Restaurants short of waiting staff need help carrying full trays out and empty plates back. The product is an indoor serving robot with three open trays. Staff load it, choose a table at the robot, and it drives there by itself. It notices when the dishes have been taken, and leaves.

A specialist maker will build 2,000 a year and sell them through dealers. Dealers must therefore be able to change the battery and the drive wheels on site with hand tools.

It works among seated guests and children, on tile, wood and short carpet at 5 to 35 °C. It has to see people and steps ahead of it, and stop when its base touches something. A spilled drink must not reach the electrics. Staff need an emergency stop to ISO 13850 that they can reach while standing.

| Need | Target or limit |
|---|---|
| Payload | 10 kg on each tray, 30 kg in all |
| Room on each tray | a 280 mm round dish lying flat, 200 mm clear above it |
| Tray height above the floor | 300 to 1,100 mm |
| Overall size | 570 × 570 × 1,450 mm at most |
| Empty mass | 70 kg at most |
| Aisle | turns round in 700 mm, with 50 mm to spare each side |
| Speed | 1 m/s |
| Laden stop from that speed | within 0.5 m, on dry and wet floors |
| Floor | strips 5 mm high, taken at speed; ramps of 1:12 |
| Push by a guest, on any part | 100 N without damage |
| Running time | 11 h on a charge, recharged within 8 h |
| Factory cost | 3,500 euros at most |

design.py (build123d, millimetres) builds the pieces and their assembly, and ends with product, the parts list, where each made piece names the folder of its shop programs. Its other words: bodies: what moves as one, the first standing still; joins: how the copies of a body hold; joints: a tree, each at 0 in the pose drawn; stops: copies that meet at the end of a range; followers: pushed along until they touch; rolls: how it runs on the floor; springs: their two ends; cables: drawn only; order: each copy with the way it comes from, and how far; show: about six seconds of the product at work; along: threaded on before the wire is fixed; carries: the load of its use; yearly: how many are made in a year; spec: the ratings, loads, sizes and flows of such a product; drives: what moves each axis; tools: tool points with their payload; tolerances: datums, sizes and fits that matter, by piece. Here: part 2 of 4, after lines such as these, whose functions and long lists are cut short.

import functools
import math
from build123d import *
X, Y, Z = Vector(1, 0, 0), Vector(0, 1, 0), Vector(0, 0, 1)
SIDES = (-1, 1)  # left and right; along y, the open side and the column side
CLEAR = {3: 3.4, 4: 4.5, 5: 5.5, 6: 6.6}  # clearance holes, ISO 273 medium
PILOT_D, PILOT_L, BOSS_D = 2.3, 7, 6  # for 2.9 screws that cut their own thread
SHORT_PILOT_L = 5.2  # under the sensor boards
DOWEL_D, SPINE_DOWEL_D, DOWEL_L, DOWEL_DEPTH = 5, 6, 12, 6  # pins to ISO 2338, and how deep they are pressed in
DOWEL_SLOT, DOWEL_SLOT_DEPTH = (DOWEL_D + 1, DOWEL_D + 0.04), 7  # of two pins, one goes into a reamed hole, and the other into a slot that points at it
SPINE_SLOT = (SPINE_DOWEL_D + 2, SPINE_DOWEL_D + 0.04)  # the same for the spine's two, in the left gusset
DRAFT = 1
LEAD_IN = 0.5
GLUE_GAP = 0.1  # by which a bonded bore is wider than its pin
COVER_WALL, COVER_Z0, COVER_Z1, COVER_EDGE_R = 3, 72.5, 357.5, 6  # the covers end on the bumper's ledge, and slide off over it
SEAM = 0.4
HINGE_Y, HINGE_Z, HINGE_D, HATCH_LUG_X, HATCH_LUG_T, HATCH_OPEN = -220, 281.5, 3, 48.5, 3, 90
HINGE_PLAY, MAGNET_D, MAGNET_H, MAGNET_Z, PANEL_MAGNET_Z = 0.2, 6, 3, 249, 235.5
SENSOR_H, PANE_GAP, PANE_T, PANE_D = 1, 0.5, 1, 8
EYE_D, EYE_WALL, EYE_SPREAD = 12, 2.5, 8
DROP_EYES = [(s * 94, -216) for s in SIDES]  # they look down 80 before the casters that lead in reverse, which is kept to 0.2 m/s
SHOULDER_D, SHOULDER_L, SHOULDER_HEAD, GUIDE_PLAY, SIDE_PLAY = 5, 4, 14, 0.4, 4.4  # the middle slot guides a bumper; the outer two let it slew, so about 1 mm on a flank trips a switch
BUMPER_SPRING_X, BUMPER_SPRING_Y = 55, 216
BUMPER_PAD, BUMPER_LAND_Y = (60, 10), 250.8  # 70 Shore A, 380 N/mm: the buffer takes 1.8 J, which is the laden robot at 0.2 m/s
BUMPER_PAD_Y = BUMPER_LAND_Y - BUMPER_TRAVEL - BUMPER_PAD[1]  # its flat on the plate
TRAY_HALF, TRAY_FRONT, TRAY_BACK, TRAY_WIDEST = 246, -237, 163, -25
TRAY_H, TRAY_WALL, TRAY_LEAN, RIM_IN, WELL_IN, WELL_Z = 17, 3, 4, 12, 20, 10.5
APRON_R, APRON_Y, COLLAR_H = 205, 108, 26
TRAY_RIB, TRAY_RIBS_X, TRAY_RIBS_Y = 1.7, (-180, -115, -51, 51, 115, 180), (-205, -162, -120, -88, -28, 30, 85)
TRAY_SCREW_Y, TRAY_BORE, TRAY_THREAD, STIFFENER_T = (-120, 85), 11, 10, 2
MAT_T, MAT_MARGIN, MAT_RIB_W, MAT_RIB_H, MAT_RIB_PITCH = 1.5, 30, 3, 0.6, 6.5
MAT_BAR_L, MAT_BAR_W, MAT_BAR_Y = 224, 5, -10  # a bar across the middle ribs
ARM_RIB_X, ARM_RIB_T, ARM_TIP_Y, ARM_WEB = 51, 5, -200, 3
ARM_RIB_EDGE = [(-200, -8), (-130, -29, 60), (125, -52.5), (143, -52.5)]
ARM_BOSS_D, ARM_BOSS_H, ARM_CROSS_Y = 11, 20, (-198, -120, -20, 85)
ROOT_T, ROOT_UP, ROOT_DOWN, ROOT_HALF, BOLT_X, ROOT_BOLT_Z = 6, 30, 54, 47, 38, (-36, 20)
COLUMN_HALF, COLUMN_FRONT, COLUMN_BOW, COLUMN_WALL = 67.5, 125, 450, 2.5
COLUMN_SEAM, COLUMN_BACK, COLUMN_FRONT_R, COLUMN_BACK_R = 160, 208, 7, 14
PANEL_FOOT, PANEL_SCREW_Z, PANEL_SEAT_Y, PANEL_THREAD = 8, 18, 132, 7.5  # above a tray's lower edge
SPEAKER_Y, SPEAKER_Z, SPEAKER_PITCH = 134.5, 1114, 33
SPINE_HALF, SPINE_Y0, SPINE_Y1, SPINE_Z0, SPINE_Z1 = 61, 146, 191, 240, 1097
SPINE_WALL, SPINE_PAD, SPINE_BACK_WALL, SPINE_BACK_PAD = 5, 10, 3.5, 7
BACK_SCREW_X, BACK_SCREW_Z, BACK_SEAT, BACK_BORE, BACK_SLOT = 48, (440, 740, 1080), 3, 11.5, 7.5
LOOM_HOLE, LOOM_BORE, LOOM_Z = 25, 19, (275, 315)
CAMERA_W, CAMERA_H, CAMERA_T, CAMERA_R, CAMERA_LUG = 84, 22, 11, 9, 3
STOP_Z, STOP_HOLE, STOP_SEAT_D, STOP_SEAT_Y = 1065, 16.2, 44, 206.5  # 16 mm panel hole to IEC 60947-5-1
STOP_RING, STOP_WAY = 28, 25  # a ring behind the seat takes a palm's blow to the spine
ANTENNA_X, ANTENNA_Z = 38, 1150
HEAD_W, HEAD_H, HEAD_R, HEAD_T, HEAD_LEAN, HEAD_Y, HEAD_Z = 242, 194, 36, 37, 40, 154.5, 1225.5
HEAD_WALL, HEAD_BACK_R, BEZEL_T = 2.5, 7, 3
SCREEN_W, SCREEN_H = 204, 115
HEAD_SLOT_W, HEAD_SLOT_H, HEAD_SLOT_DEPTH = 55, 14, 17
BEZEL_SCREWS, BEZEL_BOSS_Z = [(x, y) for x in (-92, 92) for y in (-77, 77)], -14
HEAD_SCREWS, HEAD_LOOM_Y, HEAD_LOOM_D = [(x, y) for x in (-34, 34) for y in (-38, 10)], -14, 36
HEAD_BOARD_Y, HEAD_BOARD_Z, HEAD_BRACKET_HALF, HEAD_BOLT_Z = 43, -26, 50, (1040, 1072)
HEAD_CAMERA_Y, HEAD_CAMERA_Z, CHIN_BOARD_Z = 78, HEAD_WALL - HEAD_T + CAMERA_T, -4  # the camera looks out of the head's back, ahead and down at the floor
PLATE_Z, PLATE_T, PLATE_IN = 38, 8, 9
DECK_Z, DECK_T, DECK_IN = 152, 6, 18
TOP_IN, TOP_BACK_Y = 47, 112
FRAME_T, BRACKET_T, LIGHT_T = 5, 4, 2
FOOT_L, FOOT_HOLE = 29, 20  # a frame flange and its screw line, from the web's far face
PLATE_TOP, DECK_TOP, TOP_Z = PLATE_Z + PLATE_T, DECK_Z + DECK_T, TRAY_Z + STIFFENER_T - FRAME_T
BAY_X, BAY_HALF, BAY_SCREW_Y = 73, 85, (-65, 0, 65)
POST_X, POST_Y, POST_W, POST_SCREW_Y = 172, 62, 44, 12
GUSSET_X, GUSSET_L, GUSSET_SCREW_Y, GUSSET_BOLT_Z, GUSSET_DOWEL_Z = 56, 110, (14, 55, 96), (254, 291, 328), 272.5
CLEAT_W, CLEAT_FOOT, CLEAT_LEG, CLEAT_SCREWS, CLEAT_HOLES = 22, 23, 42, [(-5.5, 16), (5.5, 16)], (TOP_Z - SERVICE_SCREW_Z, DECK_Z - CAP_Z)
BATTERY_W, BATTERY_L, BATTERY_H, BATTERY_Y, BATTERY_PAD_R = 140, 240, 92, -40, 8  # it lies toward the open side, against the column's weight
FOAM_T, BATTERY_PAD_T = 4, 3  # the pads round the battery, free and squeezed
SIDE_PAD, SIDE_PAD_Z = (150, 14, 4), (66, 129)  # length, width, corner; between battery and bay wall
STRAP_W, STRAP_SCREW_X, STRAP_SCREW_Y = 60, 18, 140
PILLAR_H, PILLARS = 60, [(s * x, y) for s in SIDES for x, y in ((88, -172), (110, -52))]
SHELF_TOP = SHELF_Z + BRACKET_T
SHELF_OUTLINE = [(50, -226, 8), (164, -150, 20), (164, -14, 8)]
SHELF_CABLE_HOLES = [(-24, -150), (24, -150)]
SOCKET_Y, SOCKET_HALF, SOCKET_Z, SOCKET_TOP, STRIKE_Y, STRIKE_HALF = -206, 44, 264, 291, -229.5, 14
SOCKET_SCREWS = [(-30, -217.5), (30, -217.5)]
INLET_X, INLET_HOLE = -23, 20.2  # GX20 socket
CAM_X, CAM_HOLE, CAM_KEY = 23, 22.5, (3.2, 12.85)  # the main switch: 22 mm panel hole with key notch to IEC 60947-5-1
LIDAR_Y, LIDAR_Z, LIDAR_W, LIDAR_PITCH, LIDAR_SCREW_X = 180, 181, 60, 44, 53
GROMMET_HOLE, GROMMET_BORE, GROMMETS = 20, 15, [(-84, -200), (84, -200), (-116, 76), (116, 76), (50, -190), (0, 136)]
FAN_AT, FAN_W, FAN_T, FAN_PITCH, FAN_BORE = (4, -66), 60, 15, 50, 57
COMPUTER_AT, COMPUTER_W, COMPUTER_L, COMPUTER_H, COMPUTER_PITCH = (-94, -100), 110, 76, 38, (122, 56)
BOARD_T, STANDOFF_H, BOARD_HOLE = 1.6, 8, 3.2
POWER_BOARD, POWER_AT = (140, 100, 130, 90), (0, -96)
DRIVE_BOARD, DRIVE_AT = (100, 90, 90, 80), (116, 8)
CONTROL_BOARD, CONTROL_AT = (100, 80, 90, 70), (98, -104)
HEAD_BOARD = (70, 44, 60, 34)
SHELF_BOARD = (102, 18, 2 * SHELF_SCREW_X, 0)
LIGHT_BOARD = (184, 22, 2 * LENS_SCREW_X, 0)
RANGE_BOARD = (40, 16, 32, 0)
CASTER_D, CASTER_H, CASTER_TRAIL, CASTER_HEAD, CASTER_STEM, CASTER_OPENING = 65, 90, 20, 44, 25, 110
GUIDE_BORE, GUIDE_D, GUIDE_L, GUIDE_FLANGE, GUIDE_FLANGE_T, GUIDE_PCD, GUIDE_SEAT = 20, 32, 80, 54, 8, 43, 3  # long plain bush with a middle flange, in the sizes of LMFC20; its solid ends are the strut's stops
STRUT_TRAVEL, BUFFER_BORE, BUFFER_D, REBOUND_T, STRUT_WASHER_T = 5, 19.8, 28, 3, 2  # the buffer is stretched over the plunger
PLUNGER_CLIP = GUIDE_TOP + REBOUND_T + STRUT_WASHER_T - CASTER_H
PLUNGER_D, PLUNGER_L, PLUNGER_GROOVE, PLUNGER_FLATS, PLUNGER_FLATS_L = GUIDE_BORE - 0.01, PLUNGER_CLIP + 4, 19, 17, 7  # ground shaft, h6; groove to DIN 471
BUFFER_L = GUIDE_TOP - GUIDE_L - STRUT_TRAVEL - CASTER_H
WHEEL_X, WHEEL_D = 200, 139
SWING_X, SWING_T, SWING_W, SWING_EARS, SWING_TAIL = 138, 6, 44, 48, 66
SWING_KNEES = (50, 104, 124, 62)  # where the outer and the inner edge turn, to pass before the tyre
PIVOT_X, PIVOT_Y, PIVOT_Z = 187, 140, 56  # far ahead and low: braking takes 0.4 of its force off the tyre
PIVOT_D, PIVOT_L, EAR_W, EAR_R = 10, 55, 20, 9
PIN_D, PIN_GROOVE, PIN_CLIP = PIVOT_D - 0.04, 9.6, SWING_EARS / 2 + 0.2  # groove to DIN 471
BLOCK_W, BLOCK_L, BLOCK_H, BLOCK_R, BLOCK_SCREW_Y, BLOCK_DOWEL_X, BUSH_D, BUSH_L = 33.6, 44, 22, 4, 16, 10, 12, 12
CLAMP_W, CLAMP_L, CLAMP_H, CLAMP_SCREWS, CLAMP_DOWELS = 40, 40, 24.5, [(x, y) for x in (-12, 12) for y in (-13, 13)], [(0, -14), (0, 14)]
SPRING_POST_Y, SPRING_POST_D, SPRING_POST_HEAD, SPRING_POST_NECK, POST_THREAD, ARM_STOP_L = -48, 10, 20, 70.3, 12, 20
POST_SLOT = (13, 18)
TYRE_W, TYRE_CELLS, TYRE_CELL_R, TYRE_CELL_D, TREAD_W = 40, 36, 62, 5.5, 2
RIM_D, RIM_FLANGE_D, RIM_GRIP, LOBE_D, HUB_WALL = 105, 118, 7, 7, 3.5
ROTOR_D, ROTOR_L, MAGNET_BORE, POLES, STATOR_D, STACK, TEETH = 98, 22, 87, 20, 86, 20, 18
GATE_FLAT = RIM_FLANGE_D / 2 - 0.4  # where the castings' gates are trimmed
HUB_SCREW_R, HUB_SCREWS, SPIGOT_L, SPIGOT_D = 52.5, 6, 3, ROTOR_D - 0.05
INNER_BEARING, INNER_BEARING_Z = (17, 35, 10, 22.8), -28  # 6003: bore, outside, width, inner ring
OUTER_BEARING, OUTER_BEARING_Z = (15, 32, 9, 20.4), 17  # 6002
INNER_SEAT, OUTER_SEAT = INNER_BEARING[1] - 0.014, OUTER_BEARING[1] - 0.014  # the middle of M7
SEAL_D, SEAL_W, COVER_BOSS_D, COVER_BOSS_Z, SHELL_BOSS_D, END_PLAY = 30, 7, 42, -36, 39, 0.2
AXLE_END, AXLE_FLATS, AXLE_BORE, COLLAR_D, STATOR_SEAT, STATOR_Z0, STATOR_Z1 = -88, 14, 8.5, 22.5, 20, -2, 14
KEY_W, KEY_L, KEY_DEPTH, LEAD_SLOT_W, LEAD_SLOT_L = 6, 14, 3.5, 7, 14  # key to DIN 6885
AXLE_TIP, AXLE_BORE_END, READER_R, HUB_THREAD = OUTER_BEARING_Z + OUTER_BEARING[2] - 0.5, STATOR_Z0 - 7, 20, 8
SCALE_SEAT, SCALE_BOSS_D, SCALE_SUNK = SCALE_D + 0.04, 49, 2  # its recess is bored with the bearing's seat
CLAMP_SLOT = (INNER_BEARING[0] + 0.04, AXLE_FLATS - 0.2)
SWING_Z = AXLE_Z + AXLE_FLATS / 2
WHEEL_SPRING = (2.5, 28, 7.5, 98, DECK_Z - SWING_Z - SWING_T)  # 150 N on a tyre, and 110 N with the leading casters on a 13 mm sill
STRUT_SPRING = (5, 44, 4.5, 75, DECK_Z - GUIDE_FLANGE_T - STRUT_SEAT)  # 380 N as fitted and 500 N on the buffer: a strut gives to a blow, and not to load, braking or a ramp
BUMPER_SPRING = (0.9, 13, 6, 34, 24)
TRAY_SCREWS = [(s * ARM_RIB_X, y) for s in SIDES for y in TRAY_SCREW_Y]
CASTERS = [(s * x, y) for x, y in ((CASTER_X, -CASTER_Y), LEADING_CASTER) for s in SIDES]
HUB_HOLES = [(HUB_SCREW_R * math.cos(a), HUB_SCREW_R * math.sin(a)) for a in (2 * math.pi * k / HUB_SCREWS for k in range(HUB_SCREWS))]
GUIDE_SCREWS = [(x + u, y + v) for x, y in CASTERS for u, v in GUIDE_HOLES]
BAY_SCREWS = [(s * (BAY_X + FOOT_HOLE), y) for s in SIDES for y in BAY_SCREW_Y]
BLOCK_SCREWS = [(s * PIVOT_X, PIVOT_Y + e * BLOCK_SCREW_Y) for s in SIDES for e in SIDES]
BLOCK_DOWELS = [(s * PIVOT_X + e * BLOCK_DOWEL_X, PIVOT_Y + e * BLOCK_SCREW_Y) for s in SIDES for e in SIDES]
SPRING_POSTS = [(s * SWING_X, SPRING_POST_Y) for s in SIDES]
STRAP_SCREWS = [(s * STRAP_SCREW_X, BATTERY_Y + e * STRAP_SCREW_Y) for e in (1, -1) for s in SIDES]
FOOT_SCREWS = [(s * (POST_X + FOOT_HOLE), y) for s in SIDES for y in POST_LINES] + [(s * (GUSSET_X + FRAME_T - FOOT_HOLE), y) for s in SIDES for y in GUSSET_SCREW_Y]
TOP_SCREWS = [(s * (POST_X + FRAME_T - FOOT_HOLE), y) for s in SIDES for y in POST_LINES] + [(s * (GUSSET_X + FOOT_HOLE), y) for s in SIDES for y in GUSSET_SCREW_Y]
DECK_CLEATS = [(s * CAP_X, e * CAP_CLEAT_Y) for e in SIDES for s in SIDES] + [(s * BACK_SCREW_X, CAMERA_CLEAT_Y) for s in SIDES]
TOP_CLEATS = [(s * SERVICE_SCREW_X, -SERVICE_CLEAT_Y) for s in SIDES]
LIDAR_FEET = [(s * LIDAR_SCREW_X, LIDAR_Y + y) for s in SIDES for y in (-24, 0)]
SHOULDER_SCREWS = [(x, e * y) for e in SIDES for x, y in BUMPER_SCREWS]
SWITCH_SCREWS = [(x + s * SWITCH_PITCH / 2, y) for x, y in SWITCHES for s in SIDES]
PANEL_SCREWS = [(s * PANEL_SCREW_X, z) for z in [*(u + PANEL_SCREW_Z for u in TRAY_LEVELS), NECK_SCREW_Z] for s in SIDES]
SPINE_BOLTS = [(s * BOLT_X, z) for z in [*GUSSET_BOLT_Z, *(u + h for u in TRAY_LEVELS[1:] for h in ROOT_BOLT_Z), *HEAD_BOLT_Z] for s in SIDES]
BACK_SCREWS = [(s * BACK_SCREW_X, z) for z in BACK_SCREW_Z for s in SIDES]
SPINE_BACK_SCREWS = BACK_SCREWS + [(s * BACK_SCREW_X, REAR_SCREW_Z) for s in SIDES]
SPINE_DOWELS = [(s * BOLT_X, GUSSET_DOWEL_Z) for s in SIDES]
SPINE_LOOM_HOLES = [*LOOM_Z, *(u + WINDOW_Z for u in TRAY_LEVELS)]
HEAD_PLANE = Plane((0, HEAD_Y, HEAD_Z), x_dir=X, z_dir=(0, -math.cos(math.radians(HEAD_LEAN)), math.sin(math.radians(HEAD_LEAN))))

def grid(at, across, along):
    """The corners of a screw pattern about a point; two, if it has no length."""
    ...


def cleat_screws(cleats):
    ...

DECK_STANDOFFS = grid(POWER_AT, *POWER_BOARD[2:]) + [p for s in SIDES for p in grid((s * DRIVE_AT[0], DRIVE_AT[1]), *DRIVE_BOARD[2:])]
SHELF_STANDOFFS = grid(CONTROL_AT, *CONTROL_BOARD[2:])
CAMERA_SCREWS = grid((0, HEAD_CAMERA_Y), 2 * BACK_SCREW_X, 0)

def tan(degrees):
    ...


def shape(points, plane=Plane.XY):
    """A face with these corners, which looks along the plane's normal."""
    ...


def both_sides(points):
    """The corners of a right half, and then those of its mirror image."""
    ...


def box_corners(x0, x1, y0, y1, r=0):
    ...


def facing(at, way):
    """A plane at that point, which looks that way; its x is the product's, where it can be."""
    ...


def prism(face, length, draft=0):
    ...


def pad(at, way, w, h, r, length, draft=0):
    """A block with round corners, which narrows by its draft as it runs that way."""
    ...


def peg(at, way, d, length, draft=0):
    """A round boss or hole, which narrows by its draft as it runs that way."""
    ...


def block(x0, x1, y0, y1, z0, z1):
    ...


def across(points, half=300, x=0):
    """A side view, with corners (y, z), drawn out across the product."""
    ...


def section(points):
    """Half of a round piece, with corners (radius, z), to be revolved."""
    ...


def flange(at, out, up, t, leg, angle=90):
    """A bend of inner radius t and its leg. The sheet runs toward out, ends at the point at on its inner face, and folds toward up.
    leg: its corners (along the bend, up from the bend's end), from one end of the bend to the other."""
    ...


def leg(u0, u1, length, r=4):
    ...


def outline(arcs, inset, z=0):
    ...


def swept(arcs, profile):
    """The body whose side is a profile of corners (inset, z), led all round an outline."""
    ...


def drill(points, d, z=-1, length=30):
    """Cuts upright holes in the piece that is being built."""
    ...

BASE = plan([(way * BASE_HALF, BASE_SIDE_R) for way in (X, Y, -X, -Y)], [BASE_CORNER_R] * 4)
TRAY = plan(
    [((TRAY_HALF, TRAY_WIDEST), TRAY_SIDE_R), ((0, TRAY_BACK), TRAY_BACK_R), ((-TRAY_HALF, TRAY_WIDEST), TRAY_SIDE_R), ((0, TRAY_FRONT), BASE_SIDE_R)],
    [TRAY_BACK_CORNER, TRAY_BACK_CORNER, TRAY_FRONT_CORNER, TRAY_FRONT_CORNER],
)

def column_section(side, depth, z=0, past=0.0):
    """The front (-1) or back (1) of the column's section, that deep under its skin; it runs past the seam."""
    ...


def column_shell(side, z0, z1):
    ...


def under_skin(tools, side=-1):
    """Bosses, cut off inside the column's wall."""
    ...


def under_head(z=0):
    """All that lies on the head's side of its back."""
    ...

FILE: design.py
def column_back_openings():
    return [
        *(peg((x, SPINE_Y1 + BACK_SEAT, z), Y, BACK_BORE, 20, -DRAFT) for x, z in BACK_SCREWS),
        *(pad((x, SPINE_Y1, z), Y, CLEAR[4], CLEAR[4] + 0.5 if z == BACK_SCREW_Z[1] else BACK_SLOT, CLEAR[4] / 2, 5) for x, z in BACK_SCREWS),  # the far ones are slots
        peg((0, STOP_SEAT_Y, STOP_Z), Y, STOP_SEAT_D, 5, -30),
    ]


def under_column_back():
    return across([(150, 300), (230, 300), *((y, COVER_Z1 + SEAM - y * tan(DRAFT)) for y in (230, 150))])


def make_column_back():
    with BuildPart() as back:
        add(column_shell(1, COVER_Z1 - 10, HEAD_Z + 20))
        add(under_column_back(), mode=Mode.SUBTRACT)
        add(under_head(), mode=Mode.SUBTRACT)
        add(under_skin([peg((x, SPINE_Y1, z), Y, BACK_BORE + 4, 20, -DRAFT) for x, z in BACK_SCREWS], 1))
        add(under_skin([peg((0, STOP_SEAT_Y - COLUMN_WALL, STOP_Z), Y, STOP_SEAT_D + 2, 5, -30)], 1))  # flat seat of the stop button
        add(peg((0, SPINE_Y1, STOP_Z), Y, STOP_RING + 4, STOP_SEAT_Y - SPINE_Y1 - 1, -0.6))
        add(peg((0, SPINE_Y1, STOP_Z), Y, STOP_RING, STOP_SEAT_Y - SPINE_Y1 - COLUMN_WALL, 0.6), mode=Mode.SUBTRACT)
        add(under_skin([pad((s * ANTENNA_X, COLUMN_BACK, ANTENNA_Z), -Y, 14, 46, 2, 5, 3) for s in SIDES], 1))  # flat seats of the antennas
        for opening in column_back_openings():
            add(opening, mode=Mode.SUBTRACT)
        add(peg((0, SPINE_Y1, STOP_Z), Y, STOP_HOLE, 30), mode=Mode.SUBTRACT)
    return back.part


def spine_outline():
    return box_corners(-SPINE_HALF, SPINE_HALF, SPINE_Y0, SPINE_Y1, 2)


def spine_hollow():
    side = SPINE_HALF - SPINE_WALL
    front = [(BOLT_X - 13, SPINE_Y0 + SPINE_WALL, 3), (BOLT_X - 8, SPINE_Y0 + SPINE_PAD, 3), (side, SPINE_Y0 + SPINE_PAD, 2)]
    back = [(side, SPINE_Y1 - SPINE_BACK_PAD, 2), (BACK_SCREW_X - 6, SPINE_Y1 - SPINE_BACK_PAD, 3), (BACK_SCREW_X - 10, SPINE_Y1 - SPINE_BACK_WALL, 3)]
    return both_sides(front + back)


def make_spine():
    with BuildPart() as spine:
        with BuildSketch(Plane.XY.offset(SPINE_Z0)):
            add(shape(spine_outline()))
            add(shape(spine_hollow()), mode=Mode.SUBTRACT)
        extrude(amount=SPINE_Z1 - SPINE_Z0)
        add([peg((x, SPINE_Y0, z), Y, 6, SPINE_PAD) for x, z in SPINE_BOLTS], mode=Mode.SUBTRACT)
        add([peg((x, SPINE_Y0, z), Y, 4, PANEL_THREAD) for x, z in PANEL_SCREWS], mode=Mode.SUBTRACT)
        add([peg((x, SPINE_Y1, z), -Y, 4, SPINE_BACK_PAD) for x, z in SPINE_BACK_SCREWS], mode=Mode.SUBTRACT)
        add([peg((0, SPINE_Y0, z), Y, LOOM_HOLE, SPINE_WALL) for z in SPINE_LOOM_HOLES], mode=Mode.SUBTRACT)
        add([peg((x, SPINE_Y0, z), Y, SPINE_DOWEL_D, SPINE_PAD) for x, z in SPINE_DOWELS], mode=Mode.SUBTRACT)
        add(peg((0, SPINE_Y1, STOP_Z), -Y, STOP_WAY, SPINE_BACK_WALL), mode=Mode.SUBTRACT)
    return spine.part


# ---------------------------------------------------------------- trays


def round_column(gap0, z0, gap1, z1):
    """A body round the column's front, clear of it by two gaps at two heights."""
    return Solid.make_loft([column_section(-1, -gap, z, 12).outer_wire() for gap, z in ((gap0, z0), (gap1, z1))], ruled=True)


def column_way():
    return round_column(0.9, -1, 0.5, COLLAR_H + 1)


def apron(grow, z0, z1, slope=52):
    """The cone by which the rim comes forward round the collar."""
    return peg((0, APRON_Y + APRON_R, z0), Z, 2 * (APRON_R + grow + (TRAY_H - z0) * tan(slope)), z1 - z0, slope)


def tray_room(wall):
    """The hollow under a tray, that far under its top."""
    lean = TRAY_LEAN / TRAY_H
    with BuildPart() as room:
        add(swept(TRAY, [(wall - lean, -1), (wall + lean * (TRAY_H - wall), TRAY_H - wall), (60, TRAY_H - wall)]))
        well = swept(TRAY, [(WELL_IN - wall / 3, WELL_Z - wall), (RIM_IN - wall / 3 - 1, TRAY_H - wall + 1)])
        add(well - apron(-wall / 3 - wall * tan(52), 0, TRAY_H + 1), mode=Mode.SUBTRACT)
    return room.solid()


def tray_bores():
    bores = [peg((x, y, STIFFENER_T + TRAY_WALL), Z, TRAY_BORE, 12, -DRAFT) for x, y in TRAY_SCREWS]
    return bores + [peg((x, y, STIFFENER_T), Z, CLEAR[5], 5) for x, y in TRAY_SCREWS]


def make_tray():
    def rib(plane):
        foot, root = TRAY_RIB / 2 - 0.15, TRAY_RIB / 2 + 0.1
        return prism(shape(both_sides([(foot, STIFFENER_T), (root, TRAY_H)]), plane), 600)

    with BuildPart() as room:  # ribs and bosses underneath
        add(tray_room(TRAY_WALL))
        add([rib(Plane.XZ.offset(-300).shift_origin((x, 300, 0))) for x in TRAY_RIBS_X], mode=Mode.SUBTRACT)
        add([rib(Plane.YZ.offset(-300).shift_origin((-300, y, 0))) for y in TRAY_RIBS_Y], mode=Mode.SUBTRACT)
        add([peg((x, y, STIFFENER_T), Z, TRAY_BORE + 4.5, 12, -DRAFT) for x, y in TRAY_SCREWS], mode=Mode.SUBTRACT)
        add(round_column(3, -2, 3.4, TRAY_H), mode=Mode.SUBTRACT)
    with BuildPart() as tray:
        add(swept(TRAY, [(0, 0), (TRAY_LEAN, TRAY_H, 2.5), (60, TRAY_H)]))
        well = swept(TRAY, [(60, WELL_Z), (WELL_IN, WELL_Z, 2), (RIM_IN - 1, TRAY_H + 0.8)])
        add(well - apron(0, WELL_Z - 1, TRAY_H + 2), mode=Mode.SUBTRACT)
        add(round_column(5, TRAY_H - 1, 2.8, COLLAR_H) & swept(TRAY, [(2, 0), (TRAY_LEAN + 2.2, TRAY_H - 1), (TRAY_LEAN + 3, COLLAR_H + 1)]))
        add(room.part, mode=Mode.SUBTRACT)
        add(column_way(), mode=Mode.SUBTRACT)
        for bore in tray_bores():
            add(bore, mode=Mode.SUBTRACT)
    return tray.part


def mat_outline(inset):
    with BuildSketch() as face:
        add(outline(TRAY, inset))
        with Locations((0, APRON_Y + APRON_R)):
            Circle(APRON_R + inset - RIM_IN + 0.5, mode=Mode.SUBTRACT)
    return face.face()


def make_tray_mat():
    count = int(2 * (TRAY_HALF - MAT_MARGIN - 2) / MAT_RIB_PITCH)
    with BuildPart() as mat:
        extrude(mat_outline(WELL_IN + 1), MAT_T, dir=Z)
        with BuildSketch(Plane.XY.offset(MAT_T)):
            with GridLocations(MAT_RIB_PITCH, 0, count, 1):
                Rectangle(MAT_RIB_W, 600)
            with Locations((0, MAT_BAR_Y)):
                Rectangle(MAT_BAR_L, MAT_BAR_W)
            add(mat_outline(MAT_MARGIN), mode=Mode.INTERSECT)
        extrude(amount=MAT_RIB_H, dir=Z)
    return mat.part


def make_tray_stiffener():
    with BuildPart() as plate:
        with BuildSketch():
            add(outline(TRAY, TRAY_WALL + 1))
            add(column_section(-1, -4, 0, 12), mode=Mode.SUBTRACT)
        extrude(amount=STIFFENER_T)
        drill(TRAY_SCREWS, CLEAR[5])
    return plate.part


def make_tray_bracket(drilled=True):
    """Die-cast; its top lies at the tray's lower edge."""
    face, half = SPINE_Y0 - ROOT_T, ARM_RIB_X + ARM_RIB_T / 2
    with BuildPart() as arm:
        with BuildSketch():
            add(shape(box_corners(-half, half, ARM_TIP_Y, SPINE_Y0)))
        extrude(amount=-ARM_WEB, taper=DRAFT)
        side = across([(ARM_TIP_Y + 0.2, -1), *((y + 0.4, z, *r) for y, z, *r in ARM_RIB_EDGE), (SPINE_Y0 - 3, -1)])
        for s in SIDES:
            taper = [(s * ARM_RIB_X + k * (ARM_RIB_T / 2 + z * tan(DRAFT)), z) for k, z in ((-1, 0), (1, 0), (1, -60), (-1, -60))]
            add(prism(shape(taper, Plane.XZ.offset(-200)), 500) & side)
        add([pad((0, y, -1), -Z, 2 * ARM_RIB_X, 3, 0, 7, 2) for y in ARM_CROSS_Y])
        add([peg((x, y, 0), -Z, ARM_BOSS_D, ARM_BOSS_H, 2) for x, y in TRAY_SCREWS])
        for way, wide, high in ((Z, ROOT_HALF, ROOT_UP), (-Z, half, ROOT_DOWN)):  # the root, which seats on the spine
            add(pad((0, SPINE_Y0, 0), way, 2 * wide, 2 * ROOT_T - 1.6, 2, high, DRAFT))
        for z in ROOT_BOLT_Z:  # square seats for the bolts' heads
            way = math.copysign(1, z)
            seat = across([(face - 0.8, -1), (face, z - 5.5 * way), (face, z + 5.5 * way), (face + 2, z + 7 * way), (face + 2, -1)])
            add([pad((s * BOLT_X, face, -1), Z * way, 14, 8, 0, abs(z) + 9, 1.5) & seat for s in SIDES])
        add(block(-60, 60, SPINE_Y0, 200, -60, 60), mode=Mode.SUBTRACT)
        if drilled:
            add([peg((s * BOLT_X, SPINE_Y0, z), -Y, CLEAR[6], ROOT_T + 1) for s in SIDES for z in ROOT_BOLT_Z], mode=Mode.SUBTRACT)
            drill(TRAY_SCREWS, 5, -TRAY_THREAD, TRAY_THREAD)
    return arm.part


# ---------------------------------------------------------------- head


def head_body(depth, top):
    with BuildPart() as body:
        grow = (top + BEZEL_T) * tan(DRAFT) - depth
        add(pad((0, 0, top), -Z, HEAD_W + 2 * grow, HEAD_H + 2 * grow, HEAD_R + grow, HEAD_T + top - depth, DRAFT))
        fillet(body.faces().sort_by(Axis.Z)[0].edges(), HEAD_BACK_R - depth)
    return body.solid()


def slot_plane():
    """The inner face of the head's lower wall, at the sensor window; it looks out."""
    y = HEAD_WALL - HEAD_H / 2 + (HEAD_SLOT_DEPTH - BEZEL_T) * tan(DRAFT)
    return Plane((0, y, -HEAD_SLOT_DEPTH), x_dir=X, z_dir=(-Y).rotate(Axis.X, DRAFT))


def head_slot():
    return pad((0, 1 + HEAD_WALL - HEAD_H / 2, -HEAD_SLOT_DEPTH), -Y, HEAD_SLOT_W, HEAD_SLOT_H, HEAD_SLOT_H / 2, 12)


def head_bores():
    bores = [peg((x, y, BEZEL_BOSS_Z - HEAD_WALL), -Z, 7, HEAD_T, -DRAFT) for x, y in BEZEL_SCREWS]
    return bores + [peg((x, y, BEZEL_BOSS_Z), -Z, BOARD_HOLE, 5) for x, y in BEZEL_SCREWS]


def make_head_housing():
    floor = HEAD_WALL - HEAD_T
    with BuildPart() as housing:
        add(head_body(0, -BEZEL_T))
        add(head_body(HEAD_WALL, 0), mode=Mode.SUBTRACT)
        add([peg((x, y, BEZEL_BOSS_Z), -Z, 11, BEZEL_BOSS_Z - floor + 1, -DRAFT) for x, y in BEZEL_SCREWS])
        posts = grid((0, HEAD_BOARD_Y), *HEAD_BOARD[2:])
        add([peg((x, y, HEAD_BOARD_Z), -Z, BOSS_D, HEAD_BOARD_Z - floor + 1, -DRAFT) for x, y in posts])
        drill(posts, PILOT_D, HEAD_BOARD_Z - 7.5, 8)
        lugs = HEAD_CAMERA_Z - CAMERA_LUG  # the camera's bosses and window
        add([peg((x, y, lugs), -Z, 8, lugs - floor + 1, -DRAFT) for x, y in CAMERA_SCREWS])
        drill(CAMERA_SCREWS, 3.1, lugs - 7.5, 8)
        add(pad((0, HEAD_CAMERA_Y, floor), -Z, CAMERA_W - 4, CAMERA_H - 4, 7, HEAD_WALL + 1, -EYE_SPREAD), mode=Mode.SUBTRACT)
        for bore in head_bores():
            add(bore, mode=Mode.SUBTRACT)
        drill(HEAD_SCREWS, CLEAR[4], -HEAD_T - 1, 5)
        drill([(0, HEAD_LOOM_Y)], HEAD_LOOM_D, -HEAD_T - 1, 5)
        add(head_slot(), mode=Mode.SUBTRACT)
    return housing.part


def make_bezel():
    lip = HEAD_WALL + 0.3
    with BuildPart() as bezel:
        add(pad((0, 0, -BEZEL_T), Z, HEAD_W, HEAD_H, HEAD_R, BEZEL_T, DRAFT))
        fillet(bezel.faces().sort_by(Axis.Z)[-1].edges(), 1.5)
        add(pad((0, 0, -BEZEL_T), -Z, HEAD_W - 2 * lip, HEAD_H - 2 * lip, HEAD_R - lip, 3, 3))  # locating lip
        add(pad((0, 0, -BEZEL_T - 3), Z, HEAD_W - 2 * lip - 3, HEAD_H - 2 * lip - 3, HEAD_R - lip - 1.5, 3, 3), mode=Mode.SUBTRACT)
        add([peg((x, y, BEZEL_BOSS_Z), Z, BOSS_D, -BEZEL_BOSS_Z - 2, -DRAFT) for x, y in BEZEL_SCREWS])
        drill(BEZEL_SCREWS, PILOT_D, BEZEL_BOSS_Z, 9)
        add(pad((0, 0, 1), -Z, SCREEN_W, SCREEN_H, 2, 5), mode=Mode.SUBTRACT)
    return bezel.part


def chin_well(wall):
    """It brings the head window's pane down to the sensor."""
    return peg((0, 0, CHIN_BOARD_Z + SENSOR_H + PANE_GAP + PANE_T - wall), Z, PANE_D + 2 * wall, 3.5 if wall else 5, -EYE_SPREAD)


def make_head_window():
    """Its flange lies on z = 0, inside the head; it carries the head's range sensor."""
    with BuildPart() as window:
        add(pad((0, 0, -1.5), Z, HEAD_SLOT_W + 6, HEAD_SLOT_H + 5, 8, 1.5))
        add(pad((0, 0, 0), Z, HEAD_SLOT_W - 0.3, HEAD_SLOT_H - 0.3, HEAD_SLOT_H / 2 - 0.15, HEAD_WALL - 0.1))
        add(pad((0, 0, -1.5), Z, HEAD_SLOT_W - 4, HEAD_SLOT_H - 4, HEAD_SLOT_H / 2 - 2, 2), mode=Mode.SUBTRACT)
        posts = grid((0, 0), *RANGE_BOARD[2:])
        add([peg((x, y, CHIN_BOARD_Z), Z, BOSS_D - 0.6, 1 - CHIN_BOARD_Z, -DRAFT) for x, y in posts])
        drill(posts, PILOT_D, CHIN_BOARD_Z, SHORT_PILOT_L)
        add(chin_well(PANE_T))
        add(chin_well(0), mode=Mode.SUBTRACT)
    return window.part


# ---------------------------------------------------------------- chassis


def make_bottom_plate():
    with BuildPart() as plate:
        with BuildSketch():
            add(outline(BASE, PLATE_IN))
            with Locations(*CASTERS):
                Circle(CASTER_OPENING / 2, mode=Mode.SUBTRACT)
            with Locations(*DROP_EYES):
                Circle(EYE_D / 2, mode=Mode.SUBTRACT)
            for s in SIDES:  # the wheel, its axle and clamp come up through here
                half = [(SWING_X - 29, 26, 6), (WHEEL_X - 32, 26, 4), (WHEEL_X - 32, 72, 8), (WHEEL_X + 32, 72, 8)]
                add(shape([(s * x, y, r) for x, y, r in half + [(x, -y, r) for x, y, r in reversed(half)]]), mode=Mode.SUBTRACT)
                for e in SIDES:  # a bumper spring lies on the tongue of each notch
                    notch = both_sides([(2.5, 12, 2), (2.5, 0), (9.5, 0), (9.5, 30)])
                    add(shape([(s * BUMPER_SPRING_X + x, e * (BUMPER_SPRING_Y + y), *r) for x, y, *r in notch]), mode=Mode.SUBTRACT)
                half = BUMPER_PAD[0] / 2 + 1  # the flat of a buffer
                add(shape(both_sides([(half, s * BUMPER_PAD_Y), (half + 10, s * (BUMPER_PAD_Y + 10))])), mode=Mode.SUBTRACT)
        extrude(amount=PLATE_T)
        drill(BAY_SCREWS + BLOCK_SCREWS + SPRING_POSTS, CLEAR[5])
        drill([p for at in DROP_EYES for p in grid(at, *RANGE_BOARD[2:])], BOSS_D)
        drill(BLOCK_DOWELS, DOWEL_D)
        drill(STRAP_SCREWS + SHOULDER_SCREWS, 4)
        drill(SWITCH_SCREWS, 3)
    return plate.part


def make_main_deck():
    with BuildPart() as deck:
        extrude(outline(BASE, DECK_IN), DECK_T, dir=Z)
        drill(CASTERS, GUIDE_D + 0.3)
        drill(GROMMETS, GROMMET_HOLE)
        drill(BAY_SCREWS + SPRING_POSTS, CLEAR[5])
        drill(cleat_screws(DECK_CLEATS), CLEAR[4])
        drill(PILLARS, 6)
        drill(GUIDE_SCREWS + FOOT_SCREWS, 5)
        drill(LIDAR_FEET, 4)
        drill(DECK_STANDOFFS, 3)
    return deck.part


def make_top_deck():
    with BuildPart() as deck:
        with BuildSketch() as face:
            add(outline(BASE, TOP_IN))
            add(shape(box_corners(-300, 300, TOP_BACK_Y, 300)), mode=Mode.SUBTRACT)
            fillet(face.vertices().group_by(Axis.Y)[-1], 10)
        extrude(amount=FRAME_T)
        drill(TOP_SCREWS, CLEAR[5])
        drill(cleat_screws(TOP_CLEATS), CLEAR[4])
        drill(TRAY_SCREWS, 5)
    return deck.part


def make_electronics_deck():
    with BuildPart() as deck:
        extrude(shape(both_sides(SHELF_OUTLINE)), BRACKET_T)
        drill([FAN_AT], FAN_BORE)
        drill(SHELF_CABLE_HOLES, GROMMET_HOLE)
        drill(PILLARS, CLEAR[6])
        drill(SOCKET_SCREWS + grid(COMPUTER_AT, *COMPUTER_PITCH) + grid(FAN_AT, FAN_PITCH, FAN_PITCH), 4)
        drill(SHELF_STANDOFFS, 3)
    return deck.part


def foot(x, z, out, side, y0, y1):
    """A frame flange at the lower or upper end of a web whose inboard face lies at x."""
    t = FRAME_T
    return flange((x + t * (side > 0), 0, z - out * 2 * t), Z * out, X * side, t, leg(y0, y1, FOOT_L - 2 * t))


def make_bay_wall():
    t, high = FRAME_T, DECK_Z - PLATE_TOP
    with BuildPart() as wall:
        add(block(0, t, -BAY_HALF, BAY_HALF, 2 * t, high - 2 * t))
        add(foot(0, 0, -1, 1, -BAY_HALF, BAY_HALF) + foot(0, high, 1, 1, -BAY_HALF, BAY_HALF))
        add([peg((-1, e * BAY_HALF / 2, high / 2), X, 44, t + 2) for e in SIDES], mode=Mode.SUBTRACT)
        drill([(FOOT_HOLE, y) for y in BAY_SCREW_Y], 5, length=high + 2)
    return wall.part


def make_frame_post():
    t, high, half = FRAME_T, TOP_Z - DECK_TOP, POST_W / 2
    with BuildPart() as post:
        add(block(0, t, -half, half, 2 * t, high - 2 * t))
        add(foot(0, 0, -1, 1, -half, half) + foot(0, high, 1, -1, -half, half))
        drill([(FOOT_HOLE, e * POST_SCREW_Y) for e in SIDES], CLEAR[5])
        drill([(t - FOOT_HOLE, e * POST_SCREW_Y) for e in SIDES], 5, high - 10)
    return post.part


@functools.cache
def plain_gusset():
    """It stands on the main deck, bears the top deck, and holds the spine out over the lidar."""
    t = FRAME_T
    low, high, back = DECK_TOP + 2 * t, TOP_Z - 2 * t, SPINE_Y0 - 2 * t
    with BuildPart() as gusset:
        web = [(0, low), (GUSSET_L, low), (GUSSET_L, SPINE_Z0, 8), (back, SPINE_Z0), (back, high - t), (GUSSET_L, high - t, 2), (GUSSET_L, high), (0, high)]
        add(across(web, t / 2, GUSSET_X + t / 2))
        add(foot(GUSSET_X, DECK_TOP, -1, -1, 0, GUSSET_L) + foot(GUSSET_X, TOP_Z, 1, 1, 0, GUSSET_L))
        add(flange((GUSSET_X, back, 0), Y, -X, t, leg(SPINE_Z0, high - t, FOOT_L - t)))
        add(peg((GUSSET_X - 1, GUSSET_L / 2 - 5, (low + high) / 2), X, 50, t + 2), mode=Mode.SUBTRACT)
        add([peg((BOLT_X, back, z), Y, CLEAR[6], 10) for z in GUSSET_BOLT_Z], mode=Mode.SUBTRACT)
        drill([(GUSSET_X + t - FOOT_HOLE, y) for y in GUSSET_SCREW_Y], CLEAR[5], DECK_TOP - 1)
        drill([(GUSSET_X + FOOT_HOLE, y) for y in GUSSET_SCREW_Y], 5, TOP_Z - 10)
    return gusset.part


def make_right_gusset():
    """Its reamed hole locates the spine."""
    with BuildPart() as gusset:
        add(plain_gusset())
        with Locations(facing((BOLT_X, SPINE_Y0, GUSSET_DOWEL_Z), Y)):
            CounterSinkHole(SPINE_DOWEL_D / 2, SPINE_DOWEL_D / 2 + LEAD_IN, FRAME_T, 90)
    return gusset.part

def make_left_gusset(milled=True):
    """Its slot points at the right gusset's hole: it holds the spine upright, whatever the gussets' distance."""
    with BuildPart() as gusset:
        mirror(plain_gusset(), about=Plane.YZ)
        if milled:
            with BuildSketch(facing((-BOLT_X, SPINE_Y0, GUSSET_DOWEL_Z), -Y)):
                SlotOverall(*SPINE_SLOT)
            extrude(amount=FRAME_T, mode=Mode.SUBTRACT)
            chamfer(gusset.edges(Select.LAST).group_by(Axis.Y)[-1], LEAD_IN)
    return gusset.part


def make_cover_bracket():
    """It hangs under a deck; a cover or a camera is screwed to its face at y = 0."""
    t, half = BRACKET_T, CLEAT_W / 2
    with BuildPart() as bracket:
        extrude(shape([(u, -2 * t - v, *r) for u, v, *r in leg(-half, half, CLEAT_FOOT - 2 * t)]), -t)
        add(flange((0, -2 * t, -t), Y, -Z, t, leg(-half, half, CLEAT_LEG - 2 * t)))
        drill([(u, -d) for u, d in CLEAT_SCREWS], 4, -t)
        add([peg((0, 0, -d), -Y, 4, t) for d in CLEAT_HOLES], mode=Mode.SUBTRACT)
    return bracket.part


def make_battery_strap():
    t, half, end, top = BRACKET_T, STRAP_W / 2, BATTERY_L / 2, BATTERY_PAD_T + BATTERY_H
    with BuildPart() as strap:
        add(block(-half, half, end, end + t, 2 * t, top - t))
        add(flange((0, end + t, 2 * t), -Z, Y, t, leg(-half, half, 24)))
        add(flange((0, end, top - t), Z, -Y, t, leg(-half, half, 18)))
        drill([(s * STRAP_SCREW_X, STRAP_SCREW_Y) for s in SIDES], CLEAR[4])
    return strap.part


def make_side_pad():
    with BuildPart() as sheet:
        with BuildSketch():
            RectangleRounded(*SIDE_PAD)
        extrude(amount=FOAM_T)
    return sheet.part


def make_battery_pad():
    with BuildPart() as sheet:
        with BuildSketch():
            RectangleRounded(BATTERY_W - 10, BATTERY_L - 16, BATTERY_PAD_R)
        extrude(amount=FOAM_T)
    return sheet.part


def make_lidar_bracket():
    t, high, half, deep = LIGHT_T, LIDAR_Z - DECK_TOP, LIDAR_W / 2 + 8, LIDAR_W / 2 + 2
    with BuildPart() as bracket:
        add(block(-half, half, -deep, deep, high - t, high))
        for s in SIDES:
            add(flange((s * half, 0, high - t), X * s, -Z, t, [(-deep, 0), (-deep, high - 4 * t), (10, high - 4 * t), (10, 0)]))
            add(flange((s * (half + 2 * t), 0, 2 * t), -Z, X * s, t, leg(-deep, 10, 17)))
        drill(grid((0, 0), LIDAR_PITCH, LIDAR_PITCH) + [(x, y - LIDAR_Y) for x, y in LIDAR_FEET], CLEAR[4])
    return bracket.part


def make_socket_bracket():
    """It holds the charging socket and the main switch, and has the hatch's hinge ears and the magnets' strike."""
    t, low = LIGHT_T, SHELF_TOP + 2 * LIGHT_T
    reach = SOCKET_Y - STRIKE_Y - 3 * t
    with BuildPart() as bracket:
        face = both_sides([(SOCKET_HALF, low), (SOCKET_HALF, SOCKET_TOP, 3)])
        add(prism(shape(face, facing((0, SOCKET_Y + t, 0), -Y)), t))
        add(flange((0, SOCKET_Y, low), -Z, -Y, t, leg(-SOCKET_HALF, SOCKET_HALF, reach)))
        add(flange((0, STRIKE_Y + 2 * t, SHELF_TOP + t), -Y, Z, t, leg(-STRIKE_HALF, STRIKE_HALF, MAGNET_Z + 5 - low)))
        tip = SOCKET_Y - HINGE_Y + HINGE_D - t
        ear = [(-3 * HINGE_D, 0), (-3 * HINGE_D, 5, 2), (-HINGE_D, tip, 2.5), (HINGE_D, tip, HINGE_D), (HINGE_D, 0)]
        for s in SIDES:
            add(flange((s * SOCKET_HALF, SOCKET_Y, HINGE_Z), X * s, -Y, t, ear))
        add(peg((-60, HINGE_Y, HINGE_Z), X, HINGE_D + HINGE_PLAY, 120), mode=Mode.SUBTRACT)
        add(peg((INLET_X, SOCKET_Y, SOCKET_Z), Y, INLET_HOLE, t), mode=Mode.SUBTRACT)
        with BuildSketch(facing((CAM_X, SOCKET_Y + t, SOCKET_Z), -Y)):
            Circle(CAM_HOLE / 2)
            RectangleRounded(*CAM_KEY, 0.5, align=(Align.CENTER, Align.MIN))
        extrude(amount=t, mode=Mode.SUBTRACT)
        drill(SOCKET_SCREWS, CLEAR[4], SHELF_TOP, t)
    return bracket.part


def make_head_bracket():
    t, half, lean = BRACKET_T, HEAD_BRACKET_HALF, math.radians(HEAD_LEAN)
    back = HEAD_PLANE.from_local_coords((0, 0, -HEAD_T))
    corner = back.Z + (SPINE_Y0 - t - back.Y) / math.tan(lean)
    top, low = corner - 2 * t * tan(HEAD_LEAN / 2), HEAD_BOLT_Z[0] - 12
    with BuildPart() as bracket:
        add(prism(shape(both_sides([(half, low, 4), (half, top)]), facing((0, SPINE_Y0, 0), -Y)), t))
        add(flange((0, SPINE_Y0, top), Z, Y, t, leg(-half, half, 80), HEAD_LEAN))
        add([peg((s * BOLT_X, SPINE_Y0, z), -Y, CLEAR[6], t) for s in SIDES for z in HEAD_BOLT_Z], mode=Mode.SUBTRACT)
        add(peg((0, SPINE_Y0, SPEAKER_Z), -Y, 44, t), mode=Mode.SUBTRACT)
        add([HEAD_PLANE * peg((x, y, -HEAD_T), -Z, 4, t) for x, y in HEAD_SCREWS], mode=Mode.SUBTRACT)
        add(HEAD_PLANE * peg((0, HEAD_LOOM_Y, -HEAD_T), -Z, HEAD_LOOM_D + 4, t), mode=Mode.SUBTRACT)
    return bracket.part


# ---------------------------------------------------------------- suspension


@functools.cache
def make_right_swing_arm():
    """Its underside lies on the axle's flat, and it steps out before the tyre to its pivot. The sheet is S355MC, which bends round one thickness."""
    t, half, pivot = SWING_T, SWING_W / 2, PIVOT_X - SWING_X
    web, end = SWING_EARS / 2 - 2 * t, PIVOT_Y + EAR_W / 2
    knees = [(x, y, r) for x, y, r in zip((half, pivot + web, pivot - web, -half), SWING_KNEES, (20, 20, 3, 20))]
    with BuildPart() as arm:
        extrude(shape([(-half, -SWING_TAIL, 12), (half, -SWING_TAIL, 12), *knees[:2], (pivot + web, end), (pivot - web, end), *knees[2:]]), t)
        for s in SIDES:
            add(flange((pivot + s * web, PIVOT_Y, 0), X * s, -Z, t, leg(-EAR_W / 2, EAR_W / 2, SWING_Z - t - PIVOT_Z + EAR_R, EAR_R)))
        add(peg((pivot - 40, PIVOT_Y, PIVOT_Z - SWING_Z), X, PIVOT_D, 80), mode=Mode.SUBTRACT)
        add(pad((0, SPRING_POST_Y - 0.5, 0), Z, *POST_SLOT, POST_SLOT[0] / 2, t), mode=Mode.SUBTRACT)
        drill(CLAMP_SCREWS, 4)
        drill(CLAMP_DOWELS, DOWEL_D)
    return arm.part


def make_left_swing_arm():
    with BuildPart() as arm:
        mirror(make_right_swing_arm(), about=Plane.YZ)
    return arm.part


def make_axle_clamp():
    """Its slot is 0.2 shallower than the axle's flats, so that the screws squeeze. They go in from below, at 2 N m: a motor is changed from under the robot."""
    with BuildPart() as clamp:
        Box(CLAMP_W, CLAMP_L, CLAMP_H, align=(Align.CENTER, Align.CENTER, Align.MAX))
        with BuildSketch(Plane.YZ):
            Rectangle(CLAMP_SLOT[0], 2 * CLAMP_SLOT[1])
        extrude(amount=CLAMP_W, both=True, mode=Mode.SUBTRACT)
        mouth = [edge for edge in clamp.edges().filter_by(Axis.X).group_by(Axis.Z)[-1] if abs(edge.center().Y) < CLAMP_SLOT[0]]
        chamfer(mouth, LEAD_IN)
        drill(CLAMP_SCREWS, CLEAR[4], -CLAMP_H)
        drill(CLAMP_DOWELS[:1], DOWEL_D, -CLAMP_H)
        with BuildSketch(Plane((*CLAMP_DOWELS[1], 0), x_dir=Y, z_dir=-Z)):
            SlotOverall(*DOWEL_SLOT)
        extrude(amount=DOWEL_SLOT_DEPTH, mode=Mode.SUBTRACT)
    return clamp.part


def make_pivot_block():
    """Its z is the pin's axis; it stands on its face toward -y."""
    rise = PIVOT_Z - PLATE_TOP
    with BuildPart() as pivot:
        with BuildSketch():
            add(shape(both_sides([(BLOCK_L / 2, -rise), (BLOCK_L / 2, BLOCK_H - rise, BLOCK_R)])))
            Circle(BUSH_D / 2, mode=Mode.SUBTRACT)
        extrude(amount=BLOCK_W / 2, both=True)
        chamfer([e for e in pivot.edges().filter_by(GeomType.CIRCLE) if e.is_closed], LEAD_IN)
        add([peg((s * BLOCK_SCREW_Y, -rise, 0), Y, 5, BLOCK_H) for s in SIDES], mode=Mode.SUBTRACT)
        add(peg((-BLOCK_SCREW_Y, -rise, -BLOCK_DOWEL_X), Y, DOWEL_D, BLOCK_H), mode=Mode.SUBTRACT)
        with BuildSketch(Plane((BLOCK_SCREW_Y, -rise, BLOCK_DOWEL_X), x_dir=(BLOCK_SCREW_Y, 0, BLOCK_DOWEL_X), z_dir=Y)):
            SlotOverall(*DOWEL_SLOT)
        extrude(amount=DOWEL_SLOT_DEPTH, mode=Mode.SUBTRACT)
    return pivot.part


def turned(points):
    """A round piece from its half section, with corners (radius, z)."""
    with BuildPart() as part:
        revolve(section(points), Axis.Z)
    return part.part


def tapped_hole(z, way, d, pitch, depth):
    """The half section of a blind hole on the axis: thread, the drill's run-out, and its point."""
    core, end = (d - pitch) / 2, z + way * (depth + 3 * pitch)
    return [(d / 2, z), (d / 2, z + way * depth), (core, z + way * depth), (core, end), (0, end + way * core / tan(59))]


def make_pivot_pin():
    r, end = PIN_D / 2, PIVOT_L / 2
    half = [(r, PIN_CLIP), (PIN_GROOVE / 2, PIN_CLIP), (PIN_GROOVE / 2, PIN_CLIP + 1.1), (r, PIN_CLIP + 1.1), (r, end - LEAD_IN), (r - LEAD_IN, end), (0, end)]
    return turned([*((a, -z) for a, z in reversed(half)), *half])


def make_spring_post():
    r, head, high = SPRING_POST_D / 2, SPRING_POST_HEAD / 2, DECK_Z - PLATE_TOP
    outside = [(r - LEAD_IN, 0), (r, LEAD_IN), (r, SPRING_POST_NECK), (head, SPRING_POST_NECK), (head, high - 1), (head - 1, high)]
    return turned([*reversed(tapped_hole(0, 1, 5, 0.8, POST_THREAD)), *outside, *tapped_hole(high, -1, 5, 0.8, POST_THREAD)])


def make_plunger():
    """A spanner holds it by the flats at its foot while the caster is screwed in; they never enter the guide."""
    r, top = PLUNGER_D / 2, PLUNGER_CLIP + 1.2
    groove = [(r, top - 1.3), (PLUNGER_GROOVE / 2, top - 1.3), (PLUNGER_GROOVE / 2, top), (r, top)]
    outside = [(r - LEAD_IN, 0), (r, LEAD_IN), *groove, (r, PLUNGER_L - 1), (r - 1, PLUNGER_L), (0, PLUNGER_L)]
    with BuildPart() as plunger:
        revolve(section([*reversed(tapped_hole(0, 1, 12, 1.75, CASTER_STEM + 3)), *outside]), Axis.Z)
        with Locations(*[(0, s * (PLUNGER_FLATS / 2 + 2)) for s in SIDES]):
            Box(PLUNGER_D, 4, 2 * PLUNGER_FLATS_L, mode=Mode.SUBTRACT)
    return plunger.part


def ring(bore, outside, length, z=0):
    with BuildPart() as part:
        with BuildSketch(Plane.XY.offset(z)):
            Circle(outside / 2)
            Circle(bore / 2, mode=Mode.SUBTRACT)
        extrude(amount=length)
    return part.part


def make_arm_stop():
    return ring(SPRING_POST_D + GLUE_GAP, SPRING_POST_HEAD, ARM_STOP_L)


def make_strut_buffer():
    return ring(BUFFER_BORE, BUFFER_D, BUFFER_L)


def coil(wire, outside, coils, free, fitted):
    return ring(outside - 2 * wire, outside, fitted)


def make_wheel_spring():
    return coil(*WHEEL_SPRING)


def make_strut_spring():
    return coil(*STRUT_SPRING)


def make_bumper_spring():
    return coil(*BUMPER_SPRING)


# ---------------------------------------------------------------- hub motor


def make_axle():
    r, seat, tip, collar = INNER_BEARING[0] / 2, STATOR_SEAT / 2, OUTER_BEARING[0] / 2, COLLAR_D / 2
    shoulder, end, bore = INNER_BEARING_Z + INNER_BEARING[2], AXLE_TIP, AXLE_BORE_END
    with BuildPart() as axle:
        outside = [(r - 1, AXLE_END), (r, AXLE_END + 1), (r, shoulder), (collar, shoulder), (collar, STATOR_Z0), (seat, STATOR_Z0)]
        groove = [(seat, STATOR_Z1), (seat - 0.5, STATOR_Z1), (seat - 0.5, STATOR_Z1 + 1.3), (seat, STATOR_Z1 + 1.3)]  # to DIN 471
        nose = [(seat, OUTER_BEARING_Z - 0.4), (seat - 0.4, OUTER_BEARING_Z), (tip, OUTER_BEARING_Z), (tip, end - LEAD_IN), (tip - LEAD_IN, end), (0, end)]
        revolve(section([(0, bore + AXLE_BORE / 2 / tan(59)), (AXLE_BORE / 2, bore), (AXLE_BORE / 2, AXLE_END), *outside, *groove, *nose]), Axis.Z)
        with Locations(*[(0, s * (AXLE_FLATS / 2 + 2), SWING_X - WHEEL_X) for s in SIDES]):  # flats; the arm lies between their shoulders
            Box(20, 4, SWING_W + 0.4, mode=Mode.SUBTRACT)
        add(pad((0, seat - KEY_DEPTH, (STATOR_Z0 + STATOR_Z1) / 2), Y, KEY_W, KEY_L, KEY_W / 2, 10), mode=Mode.SUBTRACT)
        add(pad((0, 0, (shoulder + STATOR_Z0) / 2), Y, LEAD_SLOT_W, LEAD_SLOT_L, LEAD_SLOT_W / 2, 15), mode=Mode.SUBTRACT)  # the lead comes out here
    return axle.part


def rim(grow):
    """The tyre's seat, with six lobes that take the cover's screws and drive the tyre."""
    low = -TYRE_W / 2
    return [peg((0, 0, low), Z, RIM_D + 2 * grow, TYRE_W, -DRAFT), *(peg((x, y, low), Z, LOBE_D + 2 * grow, TYRE_W, -0.7) for x, y in HUB_HOLES)]


def gate_flat(z, way):
    ends = [(GATE_FLAT - rise * tan(DRAFT), z + rise * way.Z) for rise in (-1, 9)]
    return prism(shape([*ends, *((GATE_FLAT + 5, z) for _, z in reversed(ends))], Plane.XZ.offset(-15)), 30)


def hub_shell(stock):
    """The shell as machined, or with that much stock on its seats, as it is cast."""
    side, lean = TYRE_W / 2, (lambda length: length * tan(2) * bool(stock))
    bore, seat, floor = ROTOR_D / 2 - stock, OUTER_SEAT / 2 - stock, OUTER_BEARING_Z + OUTER_BEARING[2] + END_PLAY
    face, rim_r, boss, step, ease = side + HUB_WALL, RIM_FLANGE_D / 2, SHELL_BOSS_D / 2, ROTOR_L / 2 - stock, LEAD_IN * (not stock)
    with BuildPart() as shell:
        add(rim(0))
        outside = [(rim_r, side), (rim_r - 0.2, side + RIM_GRIP, 1), (rim_r - HUB_WALL, side + RIM_GRIP, 1), (rim_r - HUB_WALL - 0.3, face, 1)]
        revolve(section([(0, side), *outside, (boss + 0.5, face, 2), (boss, floor + 4, 3), (0, floor + 4)]), Axis.Z)
        mouth = [(bore + ease, -side), (bore, ease - side)] if ease else [(bore, -side)]
        recess, lip, land = SCALE_SEAT / 2 - stock, OUTER_BEARING_Z - SCALE_SUNK, OUTER_BEARING_Z - stock
        pilot = [(recess + ease, lip), (recess, lip + ease)] if ease else [(recess, lip)]
        entry = [(seat + ease, land), (seat, land + ease)] if ease else [(seat, land)]
        inside = [(bore - lean(ROTOR_L), step), (ROTOR_D / 2 - 2, step), (ROTOR_D / 2 - 2.4, side, 1.5), (SCALE_BOSS_D / 2 + 0.2, side, 1), (SCALE_BOSS_D / 2, lip)]
        relief = [(seat - lean(9), floor - stock), (12, floor - stock), (11.7, floor + 1), (0, floor + 1)]
        add(gate_flat(side, Z), mode=Mode.SUBTRACT)
        revolve(section([(0, -side), *mouth, *inside, *pilot, (recess - lean(SCALE_SUNK), land), *entry, *relief]), Axis.Z, mode=Mode.SUBTRACT)
        if not stock:
            drill(HUB_HOLES, 3, -side, HUB_THREAD)
    return shell.part


def make_hub_shell():
    return hub_shell(0)


def hub_cover(stock):
    """The cover as machined, or with that much stock on its seats, as it is cast."""
    side, lean, ease = -TYRE_W / 2, (lambda length: length * tan(2) * bool(stock)), LEAD_IN * (not stock)
    face, rim_r, boss, inner = side - HUB_WALL, RIM_FLANGE_D / 2, COVER_BOSS_D / 2, INNER_BEARING_Z + INNER_BEARING[2]
    spigot, seat, seal = SPIGOT_D / 2 + stock, INNER_SEAT / 2 - stock, SEAL_D / 2 - stock
    with BuildPart() as cover:
        outside = [(seal - lean(8), COVER_BOSS_Z), (boss - 2.5, COVER_BOSS_Z, 1), (boss - 2.2, INNER_BEARING_Z - 3), (boss, INNER_BEARING_Z - 1), (boss + 0.2, face, 2), (rim_r - 0.1, face, 1)]
        pilot = [(spigot, side + SPIGOT_L - ease), (spigot - ease, side + SPIGOT_L)] if ease else [(spigot, side + SPIGOT_L)]
        entry = [(seat + ease, inner), (seat, inner - ease)] if ease else [(seat, inner)]
        inside = [(SPIGOT_D / 2 - 3, side + SPIGOT_L), (SPIGOT_D / 2 - 3.3, side - 0.5, 1), (boss + 0.2, side - 0.5, 1), (boss, inner)]
        bores = [(seat - lean(10), INNER_BEARING_Z + stock), (seal, INNER_BEARING_Z + stock)]
        revolve(section([*outside, (rim_r, side + stock), (spigot + lean(3), side + stock), *pilot, *inside, *entry, *bores]), Axis.Z)
        add(gate_flat(side, -Z), mode=Mode.SUBTRACT)
        if not stock:
            drill(HUB_HOLES, CLEAR[3], face - 1, 6)
    return cover.part


def make_hub_cover():
    return hub_cover(0)


def make_tyre():
    r, side = WHEEL_D / 2, TYRE_W / 2
    with BuildPart() as tyre:
        revolve(section([(0, -side), (r, -side, 4), (r, side, 4), (0, side)]), Axis.Z)
        add(rim(0.04), mode=Mode.SUBTRACT)
        with BuildSketch():
            with PolarLocations(TYRE_CELL_R, TYRE_CELLS, 180 / TYRE_CELLS):
                Circle(TYRE_CELL_D / 2)
            with PolarLocations(r, TYRE_CELLS, 0):
                Rectangle(3, TREAD_W)
        extrude(amount=side, both=True, mode=Mode.SUBTRACT)
    return tyre.part


# ---------------------------------------------------------------- circuit boards


def bare_board(width, length, across_holes, along_holes):
    with BuildPart() as board:
        with BuildSketch():
            RectangleRounded(width, length, 2)
            with Locations(*grid((0, 0), across_holes, along_holes)):
                Circle(BOARD_HOLE / 2, mode=Mode.SUBTRACT)
        extrude(amount=BOARD_T)
    return board.part


def make_power_board():
    return bare_board(*POWER_BOARD)


def make_drive_board():
    return bare_board(*DRIVE_BOARD)


def make_control_board():
    return bare_board(*CONTROL_BOARD)


def make_head_board():
    return bare_board(*HEAD_BOARD)


def make_shelf_sensor_board():
    return bare_board(*SHELF_BOARD)


def make_light_board():
    return bare_board(*LIGHT_BOARD)


def make_range_board():
    return bare_board(*RANGE_BOARD)


# ---------------------------------------------------------------- bought parts

SCREW_HEADS = {  # diameter, height, socket
    "ISO4762": {3: (5.5, 3, 2.5), 4: (7, 4, 3), 5: (8.5, 5, 4), 6: (10, 6, 5)},
    "ISO7380": {4: (7.6, 2.2, 2.5), 5: (9.5, 2.75, 3)},
    "ISO7045": {2: (4, 1.6, 1.2), 3: (5.6, 2.4, 1.8)},
    "TAPPING": {2.9: (5.5, 2.4, 1.8), 3.9: (7.4, 3.2, 2.4)},
}


@functools.cache
def make_screw(kind, d, length):
    head, high, socket = SCREW_HEADS[kind][d]
    crown = [(head / 2, high * 0.9), (head * 0.45, high)] if kind == "ISO4762" else [(head / 2, high * 0.2), (head * 0.42, high * 0.7), (head * 0.27, high)]
    tip = [(0.3, -length), (d / 2, 0.8 * d - length)] if kind == "TAPPING" else [(d * 0.4, -length), (d / 2, 0.1 * d - length)]
    with BuildPart() as screw:
        revolve(section([(0, -length), *tip, (d / 2, 0), (head / 2, 0), *crown, (0, high)]), Axis.Z)
        with BuildSketch(Plane.XY.offset(high)):
            if kind in ("ISO4762", "ISO7380"):
                RegularPolygon(socket / 2, 6, major_radius=False)
            else:
                Rectangle(1.5 * socket, 0.2 * d)
                Rectangle(0.2 * d, 1.5 * socket)
        extrude(amount=-0.55 * high, mode=Mode.SUBTRACT)
    return screw.part


def make_shoulder_screw():
    r, head, top = SHOULDER_D / 2, SHOULDER_HEAD / 2, SHOULDER_L + 3
    with BuildPart() as screw:
        revolve(section([(0, -7), (2, -7), (2, 0), (r, 0), (r, SHOULDER_L), (head, SHOULDER_L), (head, top, 1), (0, top)]), Axis.Z)
        with BuildSketch(Plane.XY.offset(top)):
            RegularPolygon(1.25, 6, major_radius=False)
        extrude(amount=-2.5, mode=Mode.SUBTRACT)
    return screw.part


def make_standoff(d, flats, length, stud, depth):
    with BuildPart() as standoff:
        with BuildSketch():
            RegularPolygon(flats / 2, 6, major_radius=False)
        extrude(amount=length)
        add(peg((0, 0, 0), -Z, d, stud))
        drill([(0, 0)], d, length - depth, depth)
    return standoff.part


def make_rod(d, length):
    with BuildPart() as rod:
        Cylinder(d / 2, length, align=(Align.CENTER, Align.CENTER, Align.MIN))
        chamfer(rod.edges().filter_by(GeomType.CIRCLE), 0.2)
    return rod.part
